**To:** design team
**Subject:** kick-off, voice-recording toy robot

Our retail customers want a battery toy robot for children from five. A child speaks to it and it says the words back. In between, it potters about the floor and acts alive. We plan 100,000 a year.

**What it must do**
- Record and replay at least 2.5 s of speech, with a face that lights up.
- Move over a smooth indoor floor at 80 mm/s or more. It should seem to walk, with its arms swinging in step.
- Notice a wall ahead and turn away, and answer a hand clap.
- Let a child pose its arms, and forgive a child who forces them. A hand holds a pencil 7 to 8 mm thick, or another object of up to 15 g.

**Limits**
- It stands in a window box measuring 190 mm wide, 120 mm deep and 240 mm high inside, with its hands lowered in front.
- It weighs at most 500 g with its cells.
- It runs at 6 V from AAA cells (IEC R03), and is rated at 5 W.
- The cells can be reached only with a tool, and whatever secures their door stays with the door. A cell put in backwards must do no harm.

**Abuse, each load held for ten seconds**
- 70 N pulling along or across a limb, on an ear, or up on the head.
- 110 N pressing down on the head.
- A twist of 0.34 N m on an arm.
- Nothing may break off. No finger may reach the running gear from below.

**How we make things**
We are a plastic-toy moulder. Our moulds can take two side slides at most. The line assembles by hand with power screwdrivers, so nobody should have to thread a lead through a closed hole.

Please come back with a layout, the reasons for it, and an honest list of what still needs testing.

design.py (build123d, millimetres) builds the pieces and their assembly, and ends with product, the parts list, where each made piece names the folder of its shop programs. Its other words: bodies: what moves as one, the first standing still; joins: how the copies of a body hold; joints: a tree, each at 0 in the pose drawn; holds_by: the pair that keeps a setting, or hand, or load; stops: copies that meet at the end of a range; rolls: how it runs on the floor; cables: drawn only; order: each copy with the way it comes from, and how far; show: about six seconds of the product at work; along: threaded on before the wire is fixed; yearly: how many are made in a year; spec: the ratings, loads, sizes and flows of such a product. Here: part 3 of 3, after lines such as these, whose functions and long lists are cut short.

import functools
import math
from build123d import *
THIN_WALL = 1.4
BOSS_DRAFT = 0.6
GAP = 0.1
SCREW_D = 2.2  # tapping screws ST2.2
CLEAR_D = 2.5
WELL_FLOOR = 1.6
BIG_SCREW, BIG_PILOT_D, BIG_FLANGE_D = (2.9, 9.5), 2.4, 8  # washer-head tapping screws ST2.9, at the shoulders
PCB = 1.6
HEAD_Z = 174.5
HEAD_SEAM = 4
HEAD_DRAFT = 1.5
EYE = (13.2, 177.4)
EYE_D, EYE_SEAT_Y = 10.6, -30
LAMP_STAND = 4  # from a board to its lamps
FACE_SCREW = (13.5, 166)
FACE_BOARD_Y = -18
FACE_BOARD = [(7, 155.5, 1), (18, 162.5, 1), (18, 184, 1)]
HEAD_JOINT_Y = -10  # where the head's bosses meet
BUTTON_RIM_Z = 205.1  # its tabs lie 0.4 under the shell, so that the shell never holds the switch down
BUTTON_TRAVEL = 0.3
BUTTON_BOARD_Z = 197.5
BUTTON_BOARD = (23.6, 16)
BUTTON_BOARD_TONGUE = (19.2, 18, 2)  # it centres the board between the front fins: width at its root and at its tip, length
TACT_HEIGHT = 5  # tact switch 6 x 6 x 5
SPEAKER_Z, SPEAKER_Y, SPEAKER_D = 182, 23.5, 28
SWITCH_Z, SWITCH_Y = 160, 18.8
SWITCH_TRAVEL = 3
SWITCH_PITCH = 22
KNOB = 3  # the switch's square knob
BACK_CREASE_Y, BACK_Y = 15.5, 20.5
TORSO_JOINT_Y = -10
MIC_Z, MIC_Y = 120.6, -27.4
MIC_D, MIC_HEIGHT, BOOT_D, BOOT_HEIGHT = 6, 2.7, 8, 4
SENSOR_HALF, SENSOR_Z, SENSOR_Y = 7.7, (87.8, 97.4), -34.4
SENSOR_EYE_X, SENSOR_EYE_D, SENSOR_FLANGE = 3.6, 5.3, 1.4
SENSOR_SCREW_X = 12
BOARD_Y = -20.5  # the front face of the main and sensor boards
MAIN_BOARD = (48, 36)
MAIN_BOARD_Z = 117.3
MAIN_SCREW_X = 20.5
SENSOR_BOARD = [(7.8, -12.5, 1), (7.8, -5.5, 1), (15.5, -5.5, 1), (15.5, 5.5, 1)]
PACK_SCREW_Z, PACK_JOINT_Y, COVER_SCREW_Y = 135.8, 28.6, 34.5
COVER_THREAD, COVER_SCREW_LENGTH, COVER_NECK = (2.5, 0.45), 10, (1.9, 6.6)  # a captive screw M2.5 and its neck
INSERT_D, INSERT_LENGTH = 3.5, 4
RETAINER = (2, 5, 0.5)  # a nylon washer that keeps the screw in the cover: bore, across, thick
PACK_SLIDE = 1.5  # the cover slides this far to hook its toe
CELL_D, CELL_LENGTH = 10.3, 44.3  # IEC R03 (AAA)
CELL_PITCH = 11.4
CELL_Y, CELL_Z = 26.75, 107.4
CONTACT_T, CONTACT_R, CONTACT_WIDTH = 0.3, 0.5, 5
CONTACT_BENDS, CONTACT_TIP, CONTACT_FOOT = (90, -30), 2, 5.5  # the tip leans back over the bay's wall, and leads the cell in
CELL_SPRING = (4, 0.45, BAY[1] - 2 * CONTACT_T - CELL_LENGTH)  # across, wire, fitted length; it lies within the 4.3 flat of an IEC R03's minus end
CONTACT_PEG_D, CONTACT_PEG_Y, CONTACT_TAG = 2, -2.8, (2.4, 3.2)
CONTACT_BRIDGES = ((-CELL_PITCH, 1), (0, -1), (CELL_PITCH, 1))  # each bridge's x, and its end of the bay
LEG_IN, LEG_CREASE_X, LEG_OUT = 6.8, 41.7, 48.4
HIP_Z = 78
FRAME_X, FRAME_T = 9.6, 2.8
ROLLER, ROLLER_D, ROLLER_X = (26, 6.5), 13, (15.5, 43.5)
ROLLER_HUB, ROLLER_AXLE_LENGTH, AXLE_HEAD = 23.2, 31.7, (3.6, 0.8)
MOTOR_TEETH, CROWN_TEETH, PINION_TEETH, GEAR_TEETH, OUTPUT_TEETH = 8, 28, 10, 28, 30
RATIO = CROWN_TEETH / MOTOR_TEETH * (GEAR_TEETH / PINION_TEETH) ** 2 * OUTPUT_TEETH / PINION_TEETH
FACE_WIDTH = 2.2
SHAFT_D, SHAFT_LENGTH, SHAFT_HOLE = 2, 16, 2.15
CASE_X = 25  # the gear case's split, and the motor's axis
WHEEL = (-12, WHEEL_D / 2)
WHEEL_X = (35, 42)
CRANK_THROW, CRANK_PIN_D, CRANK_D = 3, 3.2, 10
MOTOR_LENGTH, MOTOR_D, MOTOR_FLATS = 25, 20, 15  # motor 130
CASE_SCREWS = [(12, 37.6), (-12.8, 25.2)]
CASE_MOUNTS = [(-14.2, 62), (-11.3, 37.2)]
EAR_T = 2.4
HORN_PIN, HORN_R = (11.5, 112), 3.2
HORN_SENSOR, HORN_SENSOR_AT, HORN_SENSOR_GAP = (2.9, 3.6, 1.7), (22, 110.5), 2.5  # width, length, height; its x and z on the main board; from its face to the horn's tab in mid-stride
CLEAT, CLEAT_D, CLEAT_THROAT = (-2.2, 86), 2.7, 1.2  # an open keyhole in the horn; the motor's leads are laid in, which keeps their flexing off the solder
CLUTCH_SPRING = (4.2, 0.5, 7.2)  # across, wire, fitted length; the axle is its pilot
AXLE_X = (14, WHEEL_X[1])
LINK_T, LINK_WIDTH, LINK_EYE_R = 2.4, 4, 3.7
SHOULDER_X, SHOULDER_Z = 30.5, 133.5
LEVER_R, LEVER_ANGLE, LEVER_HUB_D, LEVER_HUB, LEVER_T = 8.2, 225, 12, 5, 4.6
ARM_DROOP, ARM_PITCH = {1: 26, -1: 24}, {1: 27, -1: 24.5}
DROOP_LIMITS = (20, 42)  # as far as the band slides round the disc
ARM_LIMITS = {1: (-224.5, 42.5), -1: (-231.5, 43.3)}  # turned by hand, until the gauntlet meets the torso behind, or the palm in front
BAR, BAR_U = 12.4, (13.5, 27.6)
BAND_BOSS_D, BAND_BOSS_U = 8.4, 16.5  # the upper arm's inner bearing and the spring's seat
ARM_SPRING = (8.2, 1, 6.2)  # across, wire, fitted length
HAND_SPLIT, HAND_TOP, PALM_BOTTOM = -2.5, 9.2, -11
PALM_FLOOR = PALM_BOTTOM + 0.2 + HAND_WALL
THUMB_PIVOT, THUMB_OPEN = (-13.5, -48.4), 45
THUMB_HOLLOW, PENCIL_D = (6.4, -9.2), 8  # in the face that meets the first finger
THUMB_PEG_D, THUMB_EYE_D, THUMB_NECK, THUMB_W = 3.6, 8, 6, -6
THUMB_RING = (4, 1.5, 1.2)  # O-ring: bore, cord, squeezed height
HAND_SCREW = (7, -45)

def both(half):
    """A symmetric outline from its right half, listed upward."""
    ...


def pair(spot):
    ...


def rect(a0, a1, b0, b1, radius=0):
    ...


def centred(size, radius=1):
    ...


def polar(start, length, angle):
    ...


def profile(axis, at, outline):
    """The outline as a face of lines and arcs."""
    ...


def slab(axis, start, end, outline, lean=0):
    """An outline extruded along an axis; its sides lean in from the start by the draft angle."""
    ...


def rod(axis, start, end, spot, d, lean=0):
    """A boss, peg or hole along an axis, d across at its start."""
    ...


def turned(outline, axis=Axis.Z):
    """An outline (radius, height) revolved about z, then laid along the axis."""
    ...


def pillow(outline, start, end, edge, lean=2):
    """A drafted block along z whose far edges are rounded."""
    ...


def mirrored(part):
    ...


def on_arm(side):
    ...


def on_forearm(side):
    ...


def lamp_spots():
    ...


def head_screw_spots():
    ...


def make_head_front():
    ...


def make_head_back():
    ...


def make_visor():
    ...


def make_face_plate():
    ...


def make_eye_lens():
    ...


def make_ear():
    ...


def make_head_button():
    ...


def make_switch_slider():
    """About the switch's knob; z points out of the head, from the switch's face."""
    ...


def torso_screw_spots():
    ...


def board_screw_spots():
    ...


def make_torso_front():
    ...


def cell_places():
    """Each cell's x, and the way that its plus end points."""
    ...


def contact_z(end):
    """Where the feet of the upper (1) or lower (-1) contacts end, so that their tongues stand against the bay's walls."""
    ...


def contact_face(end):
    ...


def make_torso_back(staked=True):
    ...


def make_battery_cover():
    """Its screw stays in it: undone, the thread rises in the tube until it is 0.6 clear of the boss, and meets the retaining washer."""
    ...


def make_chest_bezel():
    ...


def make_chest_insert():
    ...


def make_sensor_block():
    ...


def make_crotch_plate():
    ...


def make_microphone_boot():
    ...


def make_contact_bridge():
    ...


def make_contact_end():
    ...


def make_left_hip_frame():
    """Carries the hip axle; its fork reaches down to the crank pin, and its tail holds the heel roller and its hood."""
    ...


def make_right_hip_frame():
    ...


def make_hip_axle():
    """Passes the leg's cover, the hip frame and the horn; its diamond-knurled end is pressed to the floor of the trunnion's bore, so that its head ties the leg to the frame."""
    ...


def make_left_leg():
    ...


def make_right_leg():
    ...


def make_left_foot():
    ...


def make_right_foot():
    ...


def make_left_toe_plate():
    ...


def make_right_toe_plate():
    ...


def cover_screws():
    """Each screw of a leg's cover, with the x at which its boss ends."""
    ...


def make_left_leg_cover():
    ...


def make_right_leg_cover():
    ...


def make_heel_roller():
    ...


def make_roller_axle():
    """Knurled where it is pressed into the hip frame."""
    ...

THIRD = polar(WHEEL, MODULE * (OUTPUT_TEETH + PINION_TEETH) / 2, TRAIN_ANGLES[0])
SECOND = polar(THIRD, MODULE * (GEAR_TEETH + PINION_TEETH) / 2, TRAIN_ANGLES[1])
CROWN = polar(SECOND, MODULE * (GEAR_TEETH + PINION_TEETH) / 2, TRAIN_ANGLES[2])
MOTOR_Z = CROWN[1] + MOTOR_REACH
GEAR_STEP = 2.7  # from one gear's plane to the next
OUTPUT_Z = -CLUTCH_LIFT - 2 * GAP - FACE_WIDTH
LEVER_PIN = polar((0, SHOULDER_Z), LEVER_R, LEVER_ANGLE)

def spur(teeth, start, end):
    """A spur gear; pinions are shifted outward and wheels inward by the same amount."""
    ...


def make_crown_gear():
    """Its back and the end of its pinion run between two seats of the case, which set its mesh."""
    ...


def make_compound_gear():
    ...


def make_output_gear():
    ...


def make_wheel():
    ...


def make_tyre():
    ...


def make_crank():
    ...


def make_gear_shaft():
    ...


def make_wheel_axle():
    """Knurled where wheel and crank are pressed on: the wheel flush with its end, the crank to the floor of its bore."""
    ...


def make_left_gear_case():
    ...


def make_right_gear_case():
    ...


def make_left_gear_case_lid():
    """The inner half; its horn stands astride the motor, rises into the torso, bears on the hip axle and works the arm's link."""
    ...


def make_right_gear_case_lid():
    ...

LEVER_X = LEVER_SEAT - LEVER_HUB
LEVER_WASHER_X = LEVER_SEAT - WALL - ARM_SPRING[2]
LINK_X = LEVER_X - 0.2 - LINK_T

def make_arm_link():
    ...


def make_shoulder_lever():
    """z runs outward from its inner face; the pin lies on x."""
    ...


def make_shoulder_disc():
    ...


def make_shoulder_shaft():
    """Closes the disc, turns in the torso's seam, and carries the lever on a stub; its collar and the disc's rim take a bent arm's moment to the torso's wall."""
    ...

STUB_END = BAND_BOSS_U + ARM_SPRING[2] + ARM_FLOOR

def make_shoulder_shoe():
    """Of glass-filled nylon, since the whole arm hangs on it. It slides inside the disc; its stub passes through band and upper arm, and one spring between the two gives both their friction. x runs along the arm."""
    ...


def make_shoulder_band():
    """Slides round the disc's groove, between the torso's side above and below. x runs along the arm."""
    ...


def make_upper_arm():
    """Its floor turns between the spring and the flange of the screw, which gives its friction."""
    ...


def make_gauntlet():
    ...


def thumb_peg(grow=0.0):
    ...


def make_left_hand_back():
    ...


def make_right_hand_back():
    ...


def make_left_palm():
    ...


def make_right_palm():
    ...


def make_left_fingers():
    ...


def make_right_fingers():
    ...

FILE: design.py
@functools.cache
def make_left_thumb():
    """About its pivot, pointing to -y; an O-ring on the palm's floor presses it against the ribs of the hand's peg. Its hollow closes round a pencil, and holds it against the first finger."""
    top, floor = HAND_SPLIT - GAP, PALM_FLOOR + THUMB_RING[2]
    with BuildPart() as part:
        for end, tip in ((top, top + 0.2), (floor, PALM_BOTTOM - 0.4)):
            add([rod("z", THUMB_W, end, (0, 0), THUMB_EYE_D, BOSS_DRAFT), slab("z", THUMB_W, end, rect(-THUMB_NECK / 2, THUMB_NECK / 2, -9, 0), BOSS_DRAFT)])
            add([pillow(rect(-4, 4, -12, -7, 2.2), THUMB_W, tip, 1.8, HEAD_DRAFT), pillow(rect(-4.3, 4.3, -17.5, -10.6, 2.6), THUMB_W, tip + math.copysign(0.2, tip - THUMB_W), 2.3, HEAD_DRAFT)])
        add([rod("z", THUMB_W, end, THUMB_HOLLOW, PENCIL_D, -BOSS_DRAFT) for end in (0, PALM_BOTTOM - 1)], mode=Mode.SUBTRACT)
        add(slab("z", PALM_BOTTOM - 1, top - 1.8, rect(-1.8, 1.1, -15, -4.6, 1.2), HEAD_DRAFT), mode=Mode.SUBTRACT)
        add(Pos(-THUMB_PIVOT[0], -THUMB_PIVOT[1]) * thumb_peg(2 * GAP), mode=Mode.SUBTRACT)
    return part.part


def make_right_thumb():
    return mirrored(make_left_thumb())


# ---------------------------------------------------------------- Springs and circuit boards

def coil(spring):
    across_d, wire, length = spring
    return rod("z", 0, length, (0, 0), across_d) - rod("z", 0, length, (0, 0), across_d - 2 * wire)


def make_clutch_spring():
    return coil(CLUTCH_SPRING)


def make_arm_spring():
    return coil(ARM_SPRING)


def make_cell_spring():
    return coil(CELL_SPRING)


def button_board_outline():
    (width, depth), (root, tip, length) = BUTTON_BOARD, BUTTON_BOARD_TONGUE
    return both([(tip / 2, -depth / 2 - length, 0.5), (root / 2, -depth / 2, 0.5), (width / 2, -depth / 2, 1), (width / 2, depth / 2, 1)])


# Each board: outline, and holes as (x, y, diameter)
BOARDS = {"main": (centred(MAIN_BOARD), [(-MAIN_SCREW_X, 0, CLEAR_D), (MAIN_SCREW_X, 0, CLEAR_D)]),
          "face": ([(x, z - HEAD_Z, r) for x, z, r in both(FACE_BOARD)], [(x, z - HEAD_Z, CLEAR_D) for x, z in pair(FACE_SCREW)]),
          "sensor": (both(SENSOR_BOARD), [(x, 0, CLEAR_D) for x in (-SENSOR_SCREW_X, SENSOR_SCREW_X)]),
          "button": (button_board_outline(), [])}
WIRE_PADS = {"sensor": (0, -10.2), "button": (0, -5.6)}  # where the leads are soldered in
SERIES = {"PH": (2, 3.9, 4.5, 6, 8), "XH": (2.5, 4.9, 5.8, 7, 9.8)}  # JST: pitch, length beyond the pins, width, height, height with the plug
CONNECTORS = {"2-way": ("PH", 2), "3-way": ("PH", 3), "4-way": ("PH", 4), "8-way": ("PH", 8), "for cells": ("XH", 2)}
# Each socket: board, connector, x, y. On one board only the two motors share a size, and the cells' plug fits no other socket.
SOCKETS = {"cells": ("main", "for cells", -8.5, -13.9), "left motor": ("main", "2-way", -17.5, -14), "right motor": ("main", "2-way", 17.5, -14), "microphone": ("main", "3-way", 13, 14),
           "sensor": ("main", "4-way", 3.5, -14), "head": ("main", "8-way", -4, 14), "neck": ("face", "8-way", 0, -7.6), "nape": ("face", "4-way", 0, -1), "button": ("face", "2-way", 0, 5.6)}


def bare_board(name):
    outline, holes = BOARDS[name]
    with BuildPart() as part:
        extrude(profile("z", 0, outline), amount=PCB, dir=(0, 0, 1))
        for x, y, d in holes:
            with Locations((x, y)):
                Hole(d / 2)
    return part.part


def make_main_board():
    return bare_board("main")


def make_face_board():
    return bare_board("face")


def make_sensor_board():
    return bare_board("sensor")


def make_button_board():
    return bare_board("button")


# ---------------------------------------------------------------- Bought parts

def cross_recess(floor, d):
    return [slab("z", floor, floor + 3, centred(size, 0)) for size in ((d, 0.5), (0.5, d))]


def make_screw(length):
    """A pan-head tapping screw ST2.2."""
    r = SCREW_D / 2
    with BuildPart() as part:
        add(turned([(0, -length), (0.2, -length), (r, 1.76 - length), (r, 0), (2.1, 0), (2.1, 1.06), (1.4, 1.83), (0, 1.83)]))
        add(cross_recess(0.9, SCREW_D), mode=Mode.SUBTRACT)
    return part.part


def make_washer_screw():
    (d, length), rim = BIG_SCREW, BIG_FLANGE_D / 2
    with BuildPart() as part:
        add(turned([(0, -length), (0.3, -length), (d / 2, 2.3 - length), (d / 2, 0), (rim, 0), (rim, 0.7), (2.75, 0.7), (2.75, 1.4), (1.8, 2.4), (0, 2.4)]))
        add(cross_recess(1.1, d), mode=Mode.SUBTRACT)
    return part.part


def make_cover_screw():
    """A pan-head captive screw: a short thread on a long neck."""
    r, neck, shoulder, tip = COVER_THREAD[0] / 2, COVER_NECK[0] / 2, -COVER_NECK[1], -COVER_SCREW_LENGTH
    with BuildPart() as part:
        add(turned([(0, tip), (r - 0.3, tip), (r, tip + 0.3), (r, shoulder), (neck, shoulder), (neck, 0), (2.5, 0), (2.5, 0.95), (1.45, 2.1), (0, 2.1)]))
        add(cross_recess(0.9, 2 * r), mode=Mode.SUBTRACT)
    return part.part


def make_retaining_washer():
    """It springs over the screw's thread on the way in, and closes on the neck."""
    bore, across_d, thick = RETAINER
    return rod("z", 0, thick, (0, 0), across_d) - rod("z", 0, thick, (0, 0), bore)


def make_cover_insert():
    return rod("z", 0, -INSERT_LENGTH, (0, 0), INSERT_D) - rod("z", 0, -INSERT_LENGTH, (0, 0), COVER_THREAD[0])


def make_cell():
    r = CELL_D / 2
    return turned([(0, 0), (r - 0.4, 0), (r, 0.5), (r, 42.6), (r - 0.4, 43.1), (1.85, 43.1), (1.85, CELL_LENGTH), (0, CELL_LENGTH)])


def make_lamp():
    """A leaded 5 mm diode."""
    with BuildPart() as part:
        add([turned([(0, 0), (2.9, 0), (2.9, 1), (2.5, 1), (2.5, 8.6, 2.4), (0, 8.6)]), slab("z", -LAMP_STAND, 0, centred((3, 0.5), 0))])
    return part.part


def make_motor():
    with BuildPart() as part:
        add(rod("z", 0, -MOTOR_LENGTH, (0, 0), MOTOR_D) & slab("z", 0, -MOTOR_LENGTH, centred((MOTOR_FLATS, 30), 0)))
        add([rod("z", 0, 1.6, (0, 0), 6), rod("z", -MOTOR_LENGTH, -MOTOR_LENGTH - 2, (0, 0), 10)])
        add([slab("z", -MOTOR_LENGTH, -MOTOR_LENGTH - 4, rect(-0.8, 0.8, y - 0.15, y + 0.15)) for y in (-6.8, 6.8)])
        add(rod("z", 2, 1 - MOTOR_LENGTH, (0, 0), SHAFT_D + 0.06), mode=Mode.SUBTRACT)
    return part.part


def make_motor_shaft():
    with BuildPart() as part:
        add([rod("z", 1.1 - MOTOR_LENGTH, 9.3, (0, 0), SHAFT_D), spur(MOTOR_TEETH, 3.8, 7.6)])
    return part.part


def make_suppressor():
    with BuildPart() as part:
        add([turned([(0, -1), (2, -1, 0.9), (2, 1, 0.9), (0, 1)]), rod("y", -6.65, 6.65, (0, 0), 0.6)])
    return part.part


def make_speaker():
    r = SPEAKER_D / 2
    return turned([(0, 0.9), (4, 0.6), (r - 1.5, 0.3), (r - 1.5, 0), (r, 0), (r, 2.2), (8, 3), (7, 3), (7, 4.8), (0, 4.8)])


def make_thumb_ring():
    bore, cord, _ = THUMB_RING
    return Solid.make_torus((bore + cord) / 2, cord / 2)


def make_microphone():
    return rod("z", 0, MIC_HEIGHT, (0, 0), MIC_D)


def make_horn_sensor():
    """Emitter and receiver look out side by side."""
    width, length, height = HORN_SENSOR
    with BuildPart() as part:
        add(slab("z", 0, height, centred((width, length), 0.2)))
        add([rod("z", height - 0.2, height + 1, (0, y), 1.5) for y in (-0.9, 0.9)], mode=Mode.SUBTRACT)
    return part.part


def make_tact_switch():
    return slab("z", 0, 3.5, centred((6, 6), 0.3)) - rod("z", 2.5 - BUTTON_TRAVEL, 4, (0, 0), 3.6)


def make_tact_plunger():
    return rod("z", 2.5, TACT_HEIGHT, (0, 0), 3.5)


def make_power_switch():
    """z points out of the head, from the switch's face."""
    with BuildPart() as part:
        add([slab("z", 0, -0.5, centred((SWITCH_PITCH + 5, 5.6))), slab("z", 0, -5.5, centred((12, 5.6), 0.3))])
        add([slab("z", -5.5, -8.5, rect(x - 0.2, x + 0.2, -0.9, 0.9)) for x in (-3, 0, 3)])
        add(slab("z", 1, -3, centred((KNOB + SWITCH_TRAVEL, KNOB + GAP), 0)), mode=Mode.SUBTRACT)
        with Locations(*pair((SWITCH_PITCH / 2, 0))):
            Hole(CLEAR_D / 2)
    return part.part


def make_switch_knob():
    return slab("z", -2.95, 5, centred((KNOB, KNOB), 0))


def connector(size):
    """Length, width and height of the socket, and height of the plug in it."""
    series, ways = CONNECTORS[size]
    pitch, ends, *rest = SERIES[series]
    return pitch * (ways - 1) + ends, *rest


@functools.cache
def make_socket(size):
    """A keyed JST header."""
    length, width, height, _ = connector(size)
    with BuildPart() as part:
        add(slab("z", 0, height, centred((length, width), 0)))
        add([slab("z", 1.5, height, centred((length - 1.2, width - 1.2), 0)), slab("z", 2, height, rect(-0.8, 0.8, 0, width))], mode=Mode.SUBTRACT)
    return part.part


@functools.cache
def make_plug(size):
    length, width, _, height = connector(size)
    with BuildPart() as part:
        add([slab("z", 1.5, height, centred((length - 1.16, width - 1.16), 0)), slab("z", 2.5, height, rect(-0.7, 0.7, 0, width / 2 - 0.05))])
    return part.part


# ---------------------------------------------------------------- Places

SIDES = {1: "left", -1: "right"}
X, Y, Z = Vector(1, 0, 0), Vector(0, 1, 0), Vector(0, 0, 1)


def placed(origin, z, x=None):
    return Plane(origin, x_dir=x, z_dir=z).location


def on_leg(side, x, spot, z_way=-1, turn=0):
    """A place on a cross axis of a leg; z_way is -1 if the piece's z points at the other leg."""
    return placed((side * x, *spot), X * side * z_way, (0, *polar((0, 0), 1, turn)))


def meshing(centre, teeth, turn, other, other_teeth):
    """How the other gear must stand to mesh with this one."""
    line = math.degrees(math.atan2(other[1] - centre[1], other[0] - centre[0]))
    return line + 180 - (turn - line) * teeth / other_teeth + 180 / other_teeth


THIRD_TURN = meshing(WHEEL, OUTPUT_TEETH, 0, THIRD, PINION_TEETH)
SECOND_TURN = meshing(THIRD, GEAR_TEETH, THIRD_TURN, SECOND, PINION_TEETH)
CROWN_TURN = meshing(SECOND, GEAR_TEETH, SECOND_TURN, CROWN, PINION_TEETH)
MOTOR_TURN = (CROWN_TURN - 90) * CROWN_TEETH / MOTOR_TEETH + 180 / MOTOR_TEETH
LINK_TURN = math.degrees(math.atan2(LEVER_PIN[1] - HORN_PIN[1], LEVER_PIN[0] - HORN_PIN[0]))
MAIN_PLACE = placed((0, BOARD_Y, MAIN_BOARD_Z), Y, -X)
FACE_PLACE = placed((0, FACE_BOARD_Y + PCB, HEAD_Z), -Y, X)
SENSOR_PLACE = placed((0, BOARD_Y + PCB, sum(SENSOR_Z) / 2), -Y, X)
SWITCH_PLACE = placed((0, SWITCH_Y, SWITCH_Z), Y, X)
BUTTON_PLACE = Pos(0, HEAD_SEAM, BUTTON_BOARD_Z)


def on_motor(side, turn=0):
    return placed((side * CASE_X, CROWN[0], MOTOR_Z), -Z, (side * math.cos(math.radians(turn)), -math.sin(math.radians(turn)), 0))


def on_shoulder(side):
    return Pos(side * SHOULDER_X, 0, SHOULDER_Z) * Rot(0, 0, 90 - 90 * side)


def on_band(side):
    return on_shoulder(side) * Rot(0, ARM_DROOP[side], 0)


def along_arm(side, u):
    return on_arm(side) * placed((side * u, 0, 0), X * side)


def on_contact(x, end):
    return placed((x, BACK_Y, contact_z(end)), Y, -X * end)


def on_socket(name):
    """The face board's sockets stand on its back, in reach while the head is open."""
    board, _, x, y = SOCKETS[name]
    return MAIN_PLACE * Pos(x, y, PCB) if board == "main" else FACE_PLACE * Pos(x, y) * Rot(0, 180, 0)


def sockets_of(size):
    return [name for name, socket in SOCKETS.items() if socket[1] == size]


def mated(kind, name):
    """The copy that is the Socket or Plug of that name."""
    size = SOCKETS[name][1]
    return f"{kind} {size}-{sockets_of(size).index(name) + 1}"


def from_behind(y, spots):
    return [placed((x, y, z), Y) for x, z in spots]


def leg_screws(side):
    """Case and cover, in the order in which they are driven."""
    return [on_leg(side, CASE_X - EAR_T, spot) for spot in CASE_SCREWS] + [on_leg(side, joint - WELL_FLOOR, spot) for spot, joint in cover_screws()]


def washer_screws(side):
    """Lever and upper arm."""
    return [on_leg(side, LEVER_WASHER_X, (0, SHOULDER_Z)), along_arm(side, STUB_END)]


def on_hand(side, spot, w=0):
    return on_forearm(side) * Pos(side * spot[0], spot[1], w)


if __name__ == "__main__":
    screw, short_screw, long_screw, washer_screw = make_screw(9.5), make_screw(6.5), make_screw(13), make_washer_screw()
    ear, lens, lamp, cell, roller, shaft = make_ear(), make_eye_lens(), make_lamp(), make_cell(), make_heel_roller(), make_gear_shaft()
    bridge, contact_end, motor, motor_shaft, suppressor = make_contact_bridge(), make_contact_end(), make_motor(), make_motor_shaft(), make_suppressor()
    crown, compound, output, wheel, tyre, crank, axle = make_crown_gear(), make_compound_gear(), make_output_gear(), make_wheel(), make_tyre(), make_crank(), make_wheel_axle()
    link, lever, disc, band, upper_arm, gauntlet = make_arm_link(), make_shoulder_lever(), make_shoulder_disc(), make_shoulder_band(), make_upper_arm(), make_gauntlet()
    assembly = Compound(children=[
        Pos() * make_torso_front(),  # Torso front-1
        Pos() * make_torso_back(),  # Torso back-1
        Pos() * make_battery_cover(),  # Battery cover-1
        Pos() * make_chest_bezel(),  # Chest bezel-1
        Pos() * make_chest_insert(),  # Chest insert-1
        Pos() * make_sensor_block(),  # Sensor block-1
        Pos() * make_crotch_plate(),  # Crotch plate-1
        placed((0, MIC_Y, MIC_Z), Y) * make_microphone_boot(),  # Microphone boot-1
        placed((0, MIC_Y + 1, MIC_Z), Y) * make_microphone(),  # Microphone-1
        MAIN_PLACE * make_main_board(),  # Main board-1
        *[MAIN_PLACE * Pos(-side * HORN_SENSOR_AT[0], HORN_SENSOR_AT[1] - MAIN_BOARD_Z, PCB) * make_horn_sensor() for side in SIDES],  # Horn sensor
        *[on_socket(name) * make_socket("2-way") for name in sockets_of("2-way")],  # Socket 2-way
        *[on_socket(name) * make_socket("3-way") for name in sockets_of("3-way")],  # Socket 3-way
        *[on_socket(name) * make_socket("4-way") for name in sockets_of("4-way")],  # Socket 4-way

        *[on_socket(name) * make_socket("8-way") for name in sockets_of("8-way")],  # Socket 8-way
        *[on_socket(name) * make_socket("for cells") for name in sockets_of("for cells")],  # Socket for cells
        *[on_socket(name) * make_plug("2-way") for name in sockets_of("2-way")],  # Plug 2-way
        *[on_socket(name) * make_plug("3-way") for name in sockets_of("3-way")],  # Plug 3-way
        *[on_socket(name) * make_plug("4-way") for name in sockets_of("4-way")],  # Plug 4-way
        *[on_socket(name) * make_plug("8-way") for name in sockets_of("8-way")],  # Plug 8-way
        *[on_socket(name) * make_plug("for cells") for name in sockets_of("for cells")],  # Plug for cells
        SENSOR_PLACE * make_sensor_board(),  # Sensor board-1
        SENSOR_PLACE * Pos(-SENSOR_EYE_X, 0, PCB + LAMP_STAND) * Rot(0, 0, 90) * lamp,  # Infrared emitter-1
        SENSOR_PLACE * Pos(SENSOR_EYE_X, 0, PCB + LAMP_STAND) * Rot(0, 0, 90) * lamp,  # Infrared receiver-1
        *[on_contact(x, end) * bridge for x, end in CONTACT_BRIDGES],  # Contact bridge
        *[on_contact(x, -1) * contact_end for x in (-1.5 * CELL_PITCH, 1.5 * CELL_PITCH)],  # Contact end
        *[placed((x, CELL_Y, contact_face(-way)), Z * way) * make_cell_spring() for x, way in cell_places()],  # Cell spring
        *[placed((x, CELL_Y, contact_face(way) - way * CELL_LENGTH), Z * way) * cell for x, way in cell_places()],  # Cell
        Pos() * make_left_hip_frame(),  # Left hip frame-1
        Pos() * make_right_hip_frame(),  # Right hip frame-1
        *[on_leg(side, LEG_IN, (0, HIP_Z)) * make_hip_axle() for side in SIDES],  # Hip axle
        Pos() * make_head_front(),  # Head front-1
        Pos() * make_head_back(),  # Head back-1
        Pos() * make_visor(),  # Visor-1
        Pos() * make_face_plate(),  # Face plate-1
        *[placed((x, EYE_SEAT_Y, z), -Y) * lens for x, z in pair(EYE)],  # Eye lens
        FACE_PLACE * make_face_board(),  # Face board-1
        *[FACE_PLACE * Pos(x, z - HEAD_Z, PCB + LAMP_STAND) * lamp for x, z in lamp_spots()],  # Face lamp
        *[Pos(0, HEAD_SEAM) * Rot(0, 0, turn) * ear for turn in (0, 180)],  # Ear
        Pos(0, HEAD_SEAM) * make_head_button(),  # Head button-1
        BUTTON_PLACE * make_button_board(),  # Button board-1
        BUTTON_PLACE * Pos(0, 0, PCB) * make_tact_switch(),  # Tact switch-1
        BUTTON_PLACE * Pos(0, 0, PCB) * make_tact_plunger(),  # Tact plunger-1
        placed((0, SPEAKER_Y, SPEAKER_Z), -Y) * make_speaker(),  # Speaker-1
        SWITCH_PLACE * make_power_switch(),  # Power switch-1
        SWITCH_PLACE * Pos(SWITCH_TRAVEL / 2, 0) * make_switch_knob(),  # Switch knob-1
        SWITCH_PLACE * Pos(SWITCH_TRAVEL / 2, 0) * make_switch_slider(),  # Switch slider-1
        Pos() * make_left_leg(),  # Left leg-1
        Pos() * make_right_leg(),  # Right leg-1
        Pos() * make_left_leg_cover(),  # Left leg cover-1
        Pos() * make_right_leg_cover(),  # Right leg cover-1
        Pos() * make_left_foot(),  # Left foot-1
        Pos() * make_right_foot(),  # Right foot-1
        Pos() * make_left_toe_plate(),  # Left toe plate-1
        Pos() * make_right_toe_plate(),  # Right toe plate-1
        Pos() * make_left_gear_case(),  # Left gear case-1
        Pos() * make_right_gear_case(),  # Right gear case-1
        Pos() * make_left_gear_case_lid(),  # Left gear case lid-1
        Pos() * make_right_gear_case_lid(),  # Right gear case lid-1
        *[on_motor(side) * motor for side in SIDES],  # Motor
        *[on_motor(side, MOTOR_TURN) * motor_shaft for side in SIDES],  # Motor shaft
        *[on_motor(side) * Pos(0, 0, -MOTOR_LENGTH - 3.3) * suppressor for side in SIDES],  # Suppressor
        *[on_leg(side, CASE_X, CROWN, turn=CROWN_TURN) * crown for side in SIDES],  # Crown gear
        *[on_leg(side, x, spot, turn=turn) * compound for side in SIDES for x, spot, turn in ((CASE_X, SECOND, SECOND_TURN), (CASE_X + GEAR_STEP, THIRD, THIRD_TURN))],  # Compound gear
        *[on_leg(side, CASE_X + SHAFT_LENGTH / 2, spot) * shaft for side in SIDES for spot in (CROWN, SECOND, THIRD)],  # Gear shaft
        *[on_leg(side, CASE_X, WHEEL) * output for side in SIDES],  # Output gear
        *[on_leg(side, CASE_X - OUTPUT_Z - FACE_WIDTH, WHEEL) * make_clutch_spring() for side in SIDES],  # Clutch spring
        *[on_leg(side, CASE_X, WHEEL) * wheel for side in SIDES],  # Wheel
        *[on_leg(side, CASE_X, WHEEL) * tyre for side in SIDES],  # Tyre
        *[on_leg(side, AXLE_X[1], WHEEL) * axle for side in SIDES],  # Wheel axle
        *[on_leg(side, CASE_X, WHEEL, turn=90 * side) * crank for side in SIDES],  # Crank
        *[on_leg(side, sum(ROLLER_X) / 2, ROLLER) * roller for side in SIDES],  # Heel roller
        *[on_leg(side, (sum(ROLLER_X) + ROLLER_HUB) / 2 + 2 * GAP, ROLLER, 1) * make_roller_axle() for side in SIDES],  # Roller axle
        *[on_leg(side, LINK_X, HORN_PIN, 1, LINK_TURN) * link for side in SIDES],  # Arm link
        *[on_leg(side, LEVER_X, (0, SHOULDER_Z), 1, LEVER_ANGLE) * lever for side in SIDES],  # Shoulder lever
        *[on_shoulder(side) * disc for side in SIDES],  # Shoulder disc
        *[on_shoulder(side) * make_shoulder_shaft() for side in SIDES],  # Shoulder shaft
        *[on_band(side) * band for side in SIDES],  # Shoulder band
        *[on_band(side) * make_shoulder_shoe() for side in SIDES],  # Shoulder shoe
        *[on_arm(side) * Rot(0, 0, 90 - 90 * side) * upper_arm for side in SIDES],  # Upper arm
        *[place * make_arm_spring() for side in SIDES for place in (along_arm(side, BAND_BOSS_U), on_leg(side, LEVER_WASHER_X, (0, SHOULDER_Z), 1))],  # Arm spring
        *[on_forearm(side) * Rot(0, 90 - 90 * side, 0) * gauntlet for side in SIDES],  # Gauntlet
        on_forearm(1) * make_left_hand_back(),  # Left hand back-1
        on_forearm(-1) * make_right_hand_back(),  # Right hand back-1
        on_forearm(1) * make_left_palm(),  # Left palm-1
        on_forearm(-1) * make_right_palm(),  # Right palm-1
        on_forearm(1) * make_left_fingers(),  # Left fingers-1
        on_forearm(-1) * make_right_fingers(),  # Right fingers-1
        on_hand(1, THUMB_PIVOT) * make_left_thumb(),  # Left thumb-1
        on_hand(-1, THUMB_PIVOT) * make_right_thumb(),  # Right thumb-1
        *[on_hand(side, THUMB_PIVOT, PALM_FLOOR + THUMB_RING[2] / 2) * make_thumb_ring() for side in SIDES],  # Thumb ring
        *[place * screw for side in SIDES for place in leg_screws(side)],  # Leg screw
        *[on_leg(side, CASE_X - EAR_T, spot) * long_screw for side in SIDES for spot in CASE_MOUNTS],  # Mount screw
        *[on_hand(side, HAND_SCREW, HAND_SPLIT - WELL_FLOOR) * Rot(180, 0, 0) * screw for side in SIDES],  # Hand screw
        *[place * screw for place in from_behind(TORSO_JOINT_Y + WELL_FLOOR, torso_screw_spots()) + from_behind(HEAD_JOINT_Y + WELL_FLOOR, head_screw_spots())],  # Shell screw
        *[place * long_screw for place in from_behind(FACE_BOARD_Y + PCB, pair(FACE_SCREW))],  # Face screw
        placed((0, COVER_SCREW_Y, PACK_SCREW_Z), Y) * make_cover_screw(),  # Cover screw-1
        placed((0, COVER_SCREW_Y - THIN_WALL, PACK_SCREW_Z), -Y) * make_retaining_washer(),  # Retaining washer-1
        placed((0, PACK_JOINT_Y, PACK_SCREW_Z), Y) * make_cover_insert(),  # Cover insert-1
        *[place * short_screw for place in from_behind(BOARD_Y + PCB, board_screw_spots())],  # Short screw
        *[SWITCH_PLACE * Pos(x, 0, -0.5) * Rot(180, 0, 0) * short_screw for x, _ in pair((SWITCH_PITCH / 2, 0))],  # Switch screw
        *[place * washer_screw for side in SIDES for place in washer_screws(side)],  # Washer screw
    ])


# ---------------------------------------------------------------- The product

WHITE, GREY, BLACK, CHAMPAGNE, NATURAL = "#f1f2f4 plastic", "#85898a plastic", "#17181a plastic", "#c3be98 paint", "#ece9dd plastic"
ARM_STOPS = {side: [round(pitch - ARM_PITCH[side], 1) for pitch in ARM_LIMITS[side]] for side in SIDES}
# The motor is the 12 ohm winding of the 130: at 6 V it runs free at 9100 rpm and 0.07 A, and stalls at 2 mN m and 0.5 A. Four meshes pass on 55%.
# Walking takes 0.55 mN m and 0.19 A. The clutch slips at the peak, 1 mN m and 0.29 A; the motor would stall at 0.09 N m at the wheel, and at 0.06 on spent cells of 4.4 V.
MOTOR_FREE_RPM, MOTOR_STALL, MOTOR_WALK, MOTOR_OHMS = 9100, 0.002, 0.00055, 12
WHEEL_RATED, WHEEL_PEAK, WHEEL_SPEED = round(MOTOR_WALK * RATIO * 0.55, 3), 0.045, round(MOTOR_FREE_RPM * (1 - MOTOR_WALK / MOTOR_STALL) * 6 / RATIO)


def made(name, finish, material="ABS", **more):
    return {name: {"folder": name.lower().replace(" ", "_"), "material": material, "finish": finish, **more}}


def handed(name, finish, material="ABS"):
    return made("Left " + name, finish, material) | made("Right " + name, finish, material)


def bought(name, sold_as, finish, grams, material, **more):
    return {name: {"bought": sold_as, "finish": finish, "material": material, "grams": grams, **more}}


def copies(name, first, last):
    return [f"{name}-{k}" for k in range(first, last + 1)]


def put(what, way=None, travel=40):
    step = {"put": [what] if isinstance(what, str) else what}
    return step | {"from": list(way), "travel": travel} if way else step


def group(name, *steps):
    return {"group": name, "steps": list(steps)}


def way_on(place, direction):
    return (place * Pos(direction)).position - place.position


def limb(side):
    """Bodies, joins, joints and order of assembly of one side's leg and arm."""
    s, S, k = SIDES[side], SIDES[side].title(), 1 if side > 0 else 2
    out, inward = X * side, X * -side
    u, v, w = (way_on(on_arm(side), direction) for direction in (out, Y, Z))
    gears = dict(zip(("crown", "second", "third"), zip((f"Crown gear-{k}", *copies("Compound gear", 2 * k - 1, 2 * k)), copies("Gear shaft", 3 * k - 2, 3 * k), (CROWN, SECOND, THIRD))))
    screws, mounts, washers = copies("Leg screw", 5 * k - 4, 5 * k), copies("Mount screw", 2 * k - 1, 2 * k), copies("Washer screw", 2 * k - 1, 2 * k)
    (arm_spring, lever_spring), thumb = copies("Arm spring", 2 * k - 1, 2 * k), f"{S} thumb-1"
    lifts = [droop - ARM_DROOP[side] for droop in DROOP_LIMITS]
    hinge = lambda name, on, moves, at, axis=X, **more: {"name": f"{s} {name}", "type": "hinge", "on": on if on == "torso" else f"{s} {on}", "moves": f"{s} {moves}", "at": list(at), "axis": list(axis), **more}
    mesh = lambda follows, drive, ratio, *between: {"follows": f"{s} {follows}", "drive": f"{s} {drive}", "ratio": ratio, "between": list(between)}
    return {
        "bodies": {
            f"{s} leg": [f"{S} leg-1", f"{S} leg cover-1", f"{S} foot-1", f"{S} toe plate-1", f"{S} gear case-1", f"{S} gear case lid-1", f"Motor-{k}", f"Suppressor-{k}", f"Hip axle-{k}", *screws, *mounts],
            f"{s} wheel": [f"Wheel-{k}", f"Tyre-{k}", f"Wheel axle-{k}", f"Output gear-{k}", f"Clutch spring-{k}", f"Crank-{k}"],
            **{f"{s} {name} gear": [gear, shaft] for name, (gear, shaft, _) in gears.items()},
            f"{s} rotor": [f"Motor shaft-{k}"], f"{s} roller": [f"Heel roller-{k}"], f"{s} link": [f"Arm link-{k}"],
            f"{s} shoulder": [f"Shoulder disc-{k}", f"Shoulder shaft-{k}", f"Shoulder lever-{k}", lever_spring, washers[0]],
            f"{s} band": [f"Shoulder shoe-{k}", f"Shoulder band-{k}", arm_spring, washers[1]],
            f"{s} arm": [f"Upper arm-{k}", f"Gauntlet-{k}", f"{S} hand back-1", f"{S} palm-1", f"{S} fingers-1", f"Hand screw-{k}", f"Thumb ring-{k}"],
            f"{s} thumb": [thumb]},
        "joins": [[f"{S} toe plate-1", f"{S} foot-1", "glue"], [f"Suppressor-{k}", f"Motor-{k}", "solder"], *([shaft, gear, "press"] for gear, shaft, _ in gears.values()),
                  [f"Wheel axle-{k}", f"Wheel-{k}", "press"], [f"Wheel axle-{k}", f"Crank-{k}", "press"], [f"Tyre-{k}", f"Wheel-{k}", "press"], [f"Roller axle-{k}", f"{S} hip frame-1", "press"],
                  [f"Hip axle-{k}", f"{S} leg-1", "press"], [f"Shoulder shaft-{k}", f"Shoulder disc-{k}", "glue"], [f"Upper arm-{k}", f"Gauntlet-{k}", "glue"],
                  [f"{S} hand back-1", f"Gauntlet-{k}", "glue"], [f"{S} fingers-1", f"{S} hand back-1", "glue"]],
        "joints": [
            hinge("hip", "torso", "leg", (side * CASE_X, 0, HIP_Z)),
            hinge("wheel", "leg", "wheel", (side * sum(WHEEL_X) / 2, *WHEEL)),
            *(hinge(f"{name} gear", "leg", f"{name} gear", (side * CASE_X, *spot)) for name, (_, _, spot) in gears.items()),
            hinge("rotor", "leg", "rotor", (side * CASE_X, CROWN[0], MOTOR_Z), Z),
            hinge("roller", "torso", "roller", (side * sum(ROLLER_X) / 2, *ROLLER)),
            hinge("link", "leg", "link", (side * (LINK_X + LINK_T / 2), *HORN_PIN)),
            hinge("shoulder", "torso", "shoulder", (side * SHOULDER_X, 0, SHOULDER_Z)),
            hinge("lift", "shoulder", "band", (side * SHOULDER_X, 0, SHOULDER_Z), Y * side, range=lifts, after={f"{s} arm": -ARM_PITCH[side]}, holds_by=[f"Shoulder band-{k}", f"Shoulder disc-{k}"]),
            hinge("arm", "band", "arm", along_arm(side, BAR_U[0]).position, u * side, range=list(ARM_STOPS[side]), holds_by=[f"Upper arm-{k}", washers[1]]),
            hinge("thumb", "arm", "thumb", on_hand(side, THUMB_PIVOT, THUMB_W).position, w * -side, range=[0, THUMB_OPEN], holds_by=[f"Thumb ring-{k}", thumb])],
        "stops": [*({"joint": f"{s} lift", "at": at, "between": [f"Shoulder shoe-{k}", f"Shoulder disc-{k}"]} for at in lifts),
                  {"joint": f"{s} thumb", "at": 0, "between": [thumb, f"{S} fingers-1"]}, {"joint": f"{s} thumb", "at": THUMB_OPEN, "between": [thumb, f"{S} palm-1"]},
                  {"joint": f"{s} arm", "at": ARM_STOPS[side][0], "between": [f"Gauntlet-{k}", "Torso back-1"]}, {"joint": f"{s} arm", "at": ARM_STOPS[side][1], "between": [f"{S} palm-1", "Torso front-1"]}],
        "loops": [{"between": ["torso", f"{s} wheel"], "type": "slot", "at": [side * (FRAME_X + FRAME_T / 2), WHEEL[0], WHEEL[1] + side * CRANK_THROW], "axis": list(X), "along": list(Z)},
                  {"between": [f"{s} link", f"{s} shoulder"], "at": [side * (LINK_X + LINK_T / 2), *LEVER_PIN], "axis": list(X)}],
        "couples": [mesh("third gear", "wheel", -OUTPUT_TEETH / PINION_TEETH, gears["third"][0], f"Output gear-{k}"),
                    mesh("second gear", "third gear", -GEAR_TEETH / PINION_TEETH, gears["second"][0], gears["third"][0]),
                    mesh("crown gear", "second gear", -GEAR_TEETH / PINION_TEETH, gears["crown"][0], gears["second"][0]),
                    mesh("rotor", "crown gear", -side * CROWN_TEETH / MOTOR_TEETH, f"Motor shaft-{k}", gears["crown"][0])],
        "drives": [{"joint": f"{s} wheel", "by": [f"Motor-{k}", f"Motor shaft-{k}"], "rated": WHEEL_RATED, "peak": WHEEL_PEAK, "speed": WHEEL_SPEED, "brake": False}],
        "tools": [{"on": f"{S} fingers-1", "at": list(on_hand(side, (-13, -59), THUMB_W).position), "payload_kg": 0.015}],
        "order": [
            *(group(f"{s} {name} gear", put(gear), put(shaft, out if name == "crown" else inward, 20)) for name, (gear, shaft, _) in gears.items()),
            group(f"{s} wheel", put(f"Wheel-{k}"), put(f"Tyre-{k}", inward, 25), put(f"Wheel axle-{k}", inward)),
            group(f"{s} motor", put([f"Motor-{k}", f"Motor shaft-{k}"]), put(f"Suppressor-{k}", Z, 10)),
            group(f"{s} drive", put(f"{S} gear case-1"), put(f"@{s} wheel", out), put(f"Output gear-{k}", inward), put(f"Clutch spring-{k}", inward),
                  put(f"@{s} crown gear", inward), put(f"@{s} third gear", inward), put(f"@{s} second gear", inward), put(f"@{s} motor", inward),
                  put(f"{S} gear case lid-1", inward), put(screws[:2], inward), put(f"Crank-{k}", inward)),
            group(f"{s} frame", put(f"{S} hip frame-1"), put(f"Heel roller-{k}", out), put(f"Roller axle-{k}", out)),
            group(f"{s} side", put(f"{S} foot-1"), put(f"{S} toe plate-1", Z), put(f"{S} leg-1", inward, 60), put(f"@{s} drive", inward, 60), put(mounts, inward),
                  put(f"@{s} frame", inward, 60), put(f"{S} leg cover-1", inward), put(screws[2:], inward), put(f"Hip axle-{k}", inward, 45)),
            group(f"{s} shoulder", put(f"Shoulder disc-{k}"), put(f"Shoulder band-{k}", out), put(f"Shoulder shoe-{k}", -u), put(arm_spring, u), put(f"Upper arm-{k}", u), put(washers[1], u),
                  *(put(piece, inward) for piece in (f"Shoulder shaft-{k}", f"Shoulder lever-{k}", lever_spring, washers[0]))),
            put(f"@{s} side", Y, 100), put(f"@{s} shoulder", Y), {"put": [f"Arm link-{k}"], "path": [list(inward * 6), list(Y * 40)]}],
        "last": [
            group(f"{s} hand", put(f"{S} hand back-1"), {"put": [f"{S} fingers-1"], "path": [list(w * 2.6), list(v * -30)]}, put(thumb, -w), put(f"Thumb ring-{k}", -w), put(f"{S} palm-1", -w), put(f"Hand screw-{k}", -w)),
            put(f"Gauntlet-{k}", u), put(f"@{s} hand", -v)]}


def wire(d, colour, *way):
    """A lead through (point, direction) pairs on the torso, or (body, point, direction)."""
    return {"d": d, "finish": colour + " rubber", "through": [[p[0] if len(p) > 2 else "torso", list(p[-2]), list(Vector(p[-1]).normalized())] for p in way]}


def plug_pin(name, pin):
    size = SOCKETS[name][1]
    series, ways = CONNECTORS[size]
    return (on_socket(name) * Pos(SERIES[series][0] * (pin - (ways + 1) / 2), 0, connector(size)[-1])).position


def on_board(kind, board):
    return [mated(kind, name) for name, socket in SOCKETS.items() if socket[0] == board]


def board_pads(name, place, count):
    """The wire pads on the back of a small board."""
    x, y = WIRE_PADS[name]
    return [(place * Pos(x + 3.6 * (k - (count - 1) / 2), y)).position for k in range(count)]


def cell_lead(pin, colour, side):
    """From a contact's tag to the plug, by a loop of 100 mm: it is plugged in with the back held 60 mm off, and folds behind the board."""
    end, apart = plug_pin("cells", pin), 0.7 * side
    return wire(1, colour, ((side * TAG.X, TAG.Y, TAG.Z), -Y), ((side * 9 - 3, 9 + apart, 95), (-side, 0, 0.9 - 0.5 * side)), ((-9, 10 + apart, 116), Z), ((0, 10 + apart, 133), X),
                ((end.X, 8 + apart, 116), -Z), ((end.X, 0, end.Z), -Y), (end, -Y))


def neck_lead(pin, colour):
    """One core of the loom that runs up the neck, with a plug at each end."""
    start, end = plug_pin("head", pin), plug_pin("neck", pin)
    return wire(NECK_WIRES[pin - 1], colour, (start, Y), ((0.7 * end.X + 0.5, -2, 139), Z), ((0.8 * end.X, 2, 158), Z), (end, -Y))


def nape_lead(pin, colour, end):
    """From the face board to switch or speaker, by a loop that lets the head's back stand 60 mm off while it is plugged in."""
    start, apart = plug_pin("nape", pin), 1.2 * pin
    return wire(NECK_WIRES[pin - 1], colour, (start, Y), ((13, apart - 3, 169), X), ((23, apart - 1, 179), Z), ((10, apart + 2, 190), -X), ((-13, apart + 2, 182), (-0.3, 0, -1)),
                ((end[0] - 5, end[1] - 6, end[2] + 2), (1, 0.6, -0.6)), (end, Y))


def motor_leads(side):
    """From the plug through the horn's cleat, and down on both sides of the hip axle."""
    leg, (y, z) = f"{SIDES[side]} leg", CLEAT
    return [wire(1, colour, (plug_pin(f"{SIDES[side]} motor", pin), Y), ((side * (16.5 - way), -4 + way, 94), (0, 0.2, -1)), (leg, (side * (CASE_X - EAR_T / 2), y + 0.55 * way, z), X * side),
                 (leg, (side * 31, 5.3 * way, 80), (0, 0.4 * way, -1)), (leg, (side * (CASE_X + 0.8), CROWN[0] + 6.8 * way, MOTOR_Z + MOTOR_LENGTH + 3.6), X * -side))
            for colour, pin, way in zip(("red", "black"), (1, 2)[::side], (-1, 1))]


LEFT, RIGHT = limb(1), limb(-1)
MINUS_CONTACTS = ["Contact end-1", *copies("Contact bridge", 1, 3)]
NECK_WIRES = (1, 1, 0.9, 0.9, 0.9, 0.9, 0.9, 0.9)  # 26 AWG to the switch and back, the rest 28 AWG
FIST = on_hand(1, HAND_SCREW).position
TAG = Vector(1.5 * CELL_PITCH, BACK_Y - CONTACT_R - CONTACT_TAG[1], contact_z(-1) + CONTACT_FOOT + CONTACT_R)

product = {
    "name": "Voice-recording toy robot",
    "yearly": 100000,
    "pieces": {
        **made("Head front", WHITE), **made("Head back", WHITE), **made("Visor", "clear #f57a00 plastic", "PC"), **made("Face plate", "#f0821e plastic"),
        **made("Eye lens", "#6e3410 plastic", "PC"), **made("Ear", GREY), **made("Head button", WHITE), **made("Switch slider", BLACK),
        **made("Torso front", WHITE), **made("Torso back", WHITE, set=True), **made("Battery cover", WHITE), **made("Chest bezel", GREY), **made("Chest insert", "clear", "PC"),
        **made("Sensor block", BLACK), **made("Crotch plate", CHAMPAGNE), **made("Microphone boot", "black rubber", "silicone"),
        **made("Contact bridge", "nickel", "steel DC01"), **made("Contact end", "nickel", "steel DC01"), **made("Cell spring", "nickel", "spring steel"),
        **handed("hip frame", BLACK, "PA6"), **made("Hip axle", "zinc steel", "cold-heading steel C10C"), **made("Roller axle", "zinc steel", "cold-heading steel C10C"),
        **handed("leg", WHITE), **handed("leg cover", WHITE), **handed("foot", GREY), **handed("toe plate", CHAMPAGNE), **handed("gear case", BLACK, "PA6"), **handed("gear case lid", NATURAL, "PA6"),
        **made("Crown gear", NATURAL, "acetal (POM)"), **made("Compound gear", NATURAL, "acetal (POM)"), **made("Output gear", NATURAL, "acetal (POM)"), **made("Crank", NATURAL, "acetal (POM)"),
        **made("Wheel", BLACK, "acetal (POM)"), **made("Gear shaft", "zinc steel", "cold-heading steel C10C"), **made("Tyre", "black rubber", "TPE"), **made("Wheel axle", "zinc steel", "cold-heading steel C10C"), **made("Heel roller", BLACK, "acetal (POM)"),
        **made("Clutch spring", "steel", "spring steel"), **made("Arm spring", "steel", "spring steel"),
        **made("Arm link", NATURAL, "acetal (POM)"), **made("Shoulder lever", NATURAL, "acetal (POM)"), **made("Shoulder disc", "#63666a plastic"), **made("Shoulder band", WHITE),
        **made("Shoulder shaft", WHITE), **made("Shoulder shoe", NATURAL, "PA6-GF30"), **made("Upper arm", WHITE), **made("Gauntlet", CHAMPAGNE), **handed("hand back", BLACK), **handed("palm", WHITE), **handed("fingers", WHITE), **handed("thumb", WHITE),
        **made("Main board", "green", "FR4"), **made("Face board", "black", "FR4"), **made("Sensor board", "green", "FR4"), **made("Button board", "green", "FR4"),
        **bought("Motor", "DC motor 130, 6 V 1.5 W, 9100 rpm, with 8-tooth pinion", "zinc steel", 16, "steel DC01"),
        **bought("Motor shaft", "DC motor 130, 6 V 1.5 W, 9100 rpm, with 8-tooth pinion", "brass", 1.2, "brass C360"),
        **bought("Suppressor", "ceramic capacitor 100 nF 50 V", "#c8742c plastic", 0.1, "glass"),
        **bought("Speaker", "speaker 28 mm, 8 ohm 0.5 W", "zinc steel", 6, "steel DC01"),
        "Thumb ring": {"bought": "ORING 4x1.5"},
        **bought("Microphone", "electret microphone 6 x 2.7", "aluminium", 0.2, "aluminium 1050-H14"),
        **bought("Tact switch", "tact switch 6 x 6 x 5, 12 V 50 mA", BLACK, 0.2, "PA6"), **bought("Tact plunger", "tact switch 6 x 6 x 5, 12 V 50 mA", BLACK, 0.05, "PA6"),
        **bought("Power switch", "slide switch with detent, 12 V 2 A", "zinc steel", 1.5, "steel DC01"), **bought("Switch knob", "slide switch with detent, 12 V 2 A", BLACK, 0.1, "acetal (POM)"),
        **{f"{kind} {size}": {"bought": f"JST {series} {ways}-way {kind.lower()}, 2 A", "finish": NATURAL, "material": "PA6", "grams": round(0.07 * ways, 2)} for kind in ("Socket", "Plug") for size, (series, ways) in CONNECTORS.items()},
        "Face lamp": {"bought": "LED 5", "finish": "#c03a10 plastic"},
        **bought("Infrared emitter", "infrared LED 5 mm, 940 nm 50 mA", "#26262e plastic", 0.3, "PC"),
        **bought("Infrared receiver", "infrared phototransistor BP103BF, 5 mm, with daylight filter", "#26262e plastic", 0.3, "PC"),
        **bought("Horn sensor", "reflective infrared sensor 3.6 x 2.9 x 1.7, 50 mA", BLACK, 0.05, "PC"),
        "Cell": {"bought": "CELL AAA"},
        **{name: {"bought": "TAPPING 2.2x9.5"} for name in ("Leg screw", "Hand screw", "Shell screw")},
        **bought("Cover screw", "captive pan-head screw M2.5x10, necked", "zinc steel", 0.4, "cold-heading steel C10C",
                 threads=[{"male": True, "d": COVER_THREAD[0], "pitch": COVER_THREAD[1], "from": [0, 0, -COVER_NECK[1]], "to": [0, 0, -COVER_SCREW_LENGTH]}]),
        **bought("Retaining washer", "nylon retaining washer for captive screws M2.5", NATURAL, 0.01, "PA6", flexible=True), "Cover insert": {"bought": "INSERT M2.5x4"},
        **{name: {"bought": "TAPPING 2.2x6.5"} for name in ("Short screw", "Switch screw")},
        **{name: {"bought": "TAPPING 2.2x13"} for name in ("Mount screw", "Face screw")},
        **bought("Washer screw", "washer-head tapping screw 2.9x9.5", "zinc steel", 0.9, "cold-heading steel C10C", threads=[{"male": True, "d": BIG_SCREW[0], "pitch": -1.3, "from": [0, 0, 0], "to": [0, 0, -BIG_SCREW[1]]}])},
    "bodies": {"torso": ["Torso front-1"], "button": ["Head button-1", "Tact plunger-1"], "slider": ["Switch slider-1", "Switch knob-1"], **LEFT["bodies"], **RIGHT["bodies"]},
    "joins": [
        ["Chest insert-1", "Chest bezel-1", "glue"], ["Chest bezel-1", "Torso front-1", "glue"], ["Crotch plate-1", "Torso front-1", "glue"], ["Visor-1", "Head front-1", "glue"],
        ["Speaker-1", "Head back-1", "glue"], *([lens, "Face plate-1", "glue"] for lens in copies("Eye lens", 1, 2)),
        ["Microphone-1", "Microphone boot-1", "press"], ["Microphone boot-1", "Torso front-1", "press"], ["Switch knob-1", "Switch slider-1", "press"],
        *(["Torso back-1", contact, "stake"] for contact in copies("Contact bridge", 1, 3) + copies("Contact end", 1, 2)),
        *([spring, contact, "solder"] for spring, contact in zip(copies("Cell spring", 1, 4), MINUS_CONTACTS)), ["Cover insert-1", "Torso back-1", "press"], ["Retaining washer-1", "Battery cover-1", "press"],
        *([lamp, "Face board-1", "solder"] for lamp in copies("Face lamp", 1, 3)), ["Tact switch-1", "Button board-1", "solder"],
        ["Infrared emitter-1", "Sensor board-1", "solder"], ["Infrared receiver-1", "Sensor board-1", "solder"],
        *([sensor, "Main board-1", "solder"] for sensor in copies("Horn sensor", 1, 2)),
        *(join for name, (board, *_) in SOCKETS.items() for join in ([mated("Socket", name), f"{board.title()} board-1", "solder"], [mated("Plug", name), mated("Socket", name), "press"])),
        *LEFT["joins"], *RIGHT["joins"]],
    "joints": [
        *LEFT["joints"], *RIGHT["joints"],
        {"name": "button", "type": "slide", "on": "torso", "moves": "button", "at": [0, HEAD_SEAM, BUTTON_RIM_Z], "axis": list(-Z), "range": [0, BUTTON_TRAVEL], "holds_by": ["Tact plunger-1", "Tact switch-1"]},
        {"name": "power", "type": "slide", "on": "torso", "moves": "slider", "at": [0, SWITCH_Y, SWITCH_Z], "axis": list(-X), "range": [0, SWITCH_TRAVEL], "holds_by": ["Switch knob-1", "Power switch-1"]}],
    "stops": [
        *LEFT["stops"], *RIGHT["stops"],
        {"joint": "button", "at": BUTTON_TRAVEL, "between": ["Tact plunger-1", "Tact switch-1"]},
        *({"joint": "power", "at": at, "between": ["Switch knob-1", "Power switch-1"]} for at in (0, SWITCH_TRAVEL))],
    **{key: LEFT[key] + RIGHT[key] for key in ("loops", "couples", "drives", "tools")},
    "rolls": {"along": list(-Y), "wheels": [["left wheel", "Tyre-1"], ["right wheel", "Tyre-2"], ["left roller", "Heel roller-1"], ["right roller", "Heel roller-2"]]},

    # Rails: 6 V from four AAA cells, through a polarity guard, a 1.1 A resettable fuse and the slide switch in the head; 3.3 V, 80 mA, from the regulator, of which the horn sensors take 10 mA each.
    # The 6 V rail gives 0.52 A walking, 0.75 A with both clutches slipping and the speaker at full voice, and at most 0.77 A while both motors start, since the controller ramps them up from 3 V.
    # Left and right motor: one bridge of four transistors each (6 V, 4 A), by a 26 AWG pair past each hip. They have no brakes or encoders: two reflective sensors on the main board watch the horns, by which the controller counts the wheels' turns and keeps the legs half a turn apart.
    # Slide switch, speaker (bridge amplifier), eye and mouth lamps (controller outputs) and head button (controller input): the 8-way loom up the neck to the face board, where the leads of the head's back and of the button plug in.
    # Infrared emitter (transistor) and receiver (pulse amplifier): the 4-way lead. Microphone (preamplifier): a pair over the board's top edge.
    # Stop: the slide switch cuts every rail; the head button switches the bridges off. The switch is drawn off; slid toward -x, it joins its middle tag to the tag on that side.
    "cables": [
        cell_lead(1, "red", 1), cell_lead(2, "black", -1),
        *motor_leads(1), *motor_leads(-1),
        *(neck_lead(pin, colour) for pin, colour in enumerate(("red", "red", "grey", "grey", "blue", "yellow", "yellow", "black"), 1)),
        *(nape_lead(pin, "red", (x, SWITCH_Y - 8.5, SWITCH_Z)) for pin, x in ((1, -3), (2, 0))),
        *(nape_lead(pin, "grey", (x, SPEAKER_Y - 2.8, SPEAKER_Z - 8)) for pin, x in ((3, 3.5), (4, 6))),
        *(wire(0.9, "blue", (plug_pin("button", pin), Y), ((pad.X, 0, 187), Z), (pad, Z)) for pin, pad in enumerate(board_pads("button", BUTTON_PLACE, 2)[::-1], 1)),
        *(wire(0.9, "white", (plug_pin("sensor", pin), Y), ((3 - 2 * pin, -4.5, 94), -Z), (pad, -Y)) for pin, pad in enumerate(board_pads("sensor", SENSOR_PLACE, 4)[::-1], 1)),
        *(wire(0.9, "grey", ((x, MIC_Y + 1.5 + MIC_HEIGHT, MIC_Z), (-0.3, 0.5, 1)), ((x - 6, -22.5, 131), Z), ((x - 6.5, -19.5, 137), Y), ((x - 9, -6.5, 134), (-0.6, 0.2, -0.6)), (plug_pin("microphone", pin), -Y)) for pin, x in ((1, 0.6), (3, -0.6)))],
    "order": [
        put("Torso front-1"),
        group("bezel", put("Chest bezel-1"), put("Chest insert-1", Y)), put("@bezel", -Y), put("Crotch plate-1", -Y),
        group("microphone", put("Microphone boot-1"), put("Microphone-1", Y)), put("@microphone", Y), put("Sensor block-1", Y),
        group("sensor board", put("Sensor board-1"), put(["Infrared emitter-1", "Infrared receiver-1"], -Y)), put("@sensor board", Y),
        group("main board", put("Main board-1"), put(on_board("Socket", "main") + copies("Horn sensor", 1, 2), Y)), put("@main board", Y), put(copies("Short screw", 1, 4), Y),
        put([mated("Plug", name) for name in ("microphone", "sensor")], Y, 10),
        *LEFT["order"], *RIGHT["order"],
        *(group(f"contact {k + 1}", put(contact), put(f"Cell spring-{k + 1}", Z * way, 10)) for k, (contact, (_, way)) in enumerate(zip(MINUS_CONTACTS, cell_places()))),
        group("back", put("Torso back-1"), put("Cover insert-1", Y), *(put(f"@contact {k}", Y) for k in range(1, 5)), put("Contact end-2", Y)),
        put([mated("Plug", name) for name in ("left motor", "right motor", "head", "cells")], Y, 10), put("@back", Y, 60), put(copies("Shell screw", 1, 4), Y),
        group("face board", put("Face board-1"), put(copies("Face lamp", 1, 3), -Y), put(on_board("Socket", "face"), Y)),
        group("face", put("Head front-1"), put("Face plate-1", -Y), put(copies("Eye lens", 1, 2), -Y), put("@face board", Y), put(copies("Face screw", 1, 2), Y), put("Visor-1", -Y)),
        put("@face", -Y, 60), put(copies("Ear", 1, 2), Y),
        group("button board", put("Button board-1"), put(["Tact switch-1", "Tact plunger-1"], Z)), put("@button board", Y), put("Head button-1", Y),
        group("switch", put(["Power switch-1", "Switch knob-1"]), put("Switch slider-1", Y)),
        group("nape", put("Head back-1"), put("Speaker-1", -Y), put("@switch", -Y), put(copies("Switch screw", 1, 2), -Y)),
        put(on_board("Plug", "face"), Y, 10), put("@nape", Y, 60), put(copies("Shell screw", 5, 8), Y),
        *LEFT["last"], *RIGHT["last"],
        group("cover", put("Battery cover-1"), put("Retaining washer-1", -Y)),
        put(copies("Cell", 1, 4), Y), {"put": ["@cover"], "path": [[0, 0, PACK_SLIDE], [0, 30, 0]]}, put("Cover screw-1", Y)],
    "show": [
        {"move": {"power": SWITCH_TRAVEL, "button": BUTTON_TRAVEL}, "seconds": 0.4}, {"light": True, "seconds": 0.4},
        {"move": {"roll": 300, "button": 0}, "seconds": 3, "steady": True},
        {"move": {"left arm": -125, "right arm": -30, "left lift": 12, "right lift": 15, "left thumb": THUMB_OPEN, "right thumb": THUMB_OPEN}, "seconds": 1.2},
        {"move": {"left arm": 0, "right arm": 0, "left lift": 0, "right lift": 0, "left thumb": 0, "right thumb": 0}, "seconds": 1}],
    # The loads are a toy's ten-second trials, a pull of 70 N along or across a limb, a twist of 0.34 N m, and 110 N from a child who leans on it.
    "spec": {"size": [None, None, 210], "grams": 450, "volts": 6, "watts": 5,
             "loads": [{"on": "Left hand back-1", "newtons": 70, "way": list((FIST - on_arm(1).position).normalized()), "at": list(FIST)},
                       {"on": "Left hand back-1", "newtons": 70, "way": list(way_on(on_arm(1), X)), "at": list(FIST)},
                       {"on": "Left leg-1", "newtons": 70, "way": list(X)}, {"on": "Head front-1", "newtons": 110, "way": list(-Z)},
                       {"on": "Ear-1", "newtons": 70, "way": list(X)}, {"on": "Head front-1", "newtons": 70, "way": list(Z)}, {"on": "Left foot-1", "newtons": 70, "way": list(-Z)},
                       {"joint": "left lift", "newton_metres": 0.34}],
             "work": [{"drive": "button", "by": "finger", "out": "button", "travel": BUTTON_TRAVEL, "newtons": 1.6}]},
}
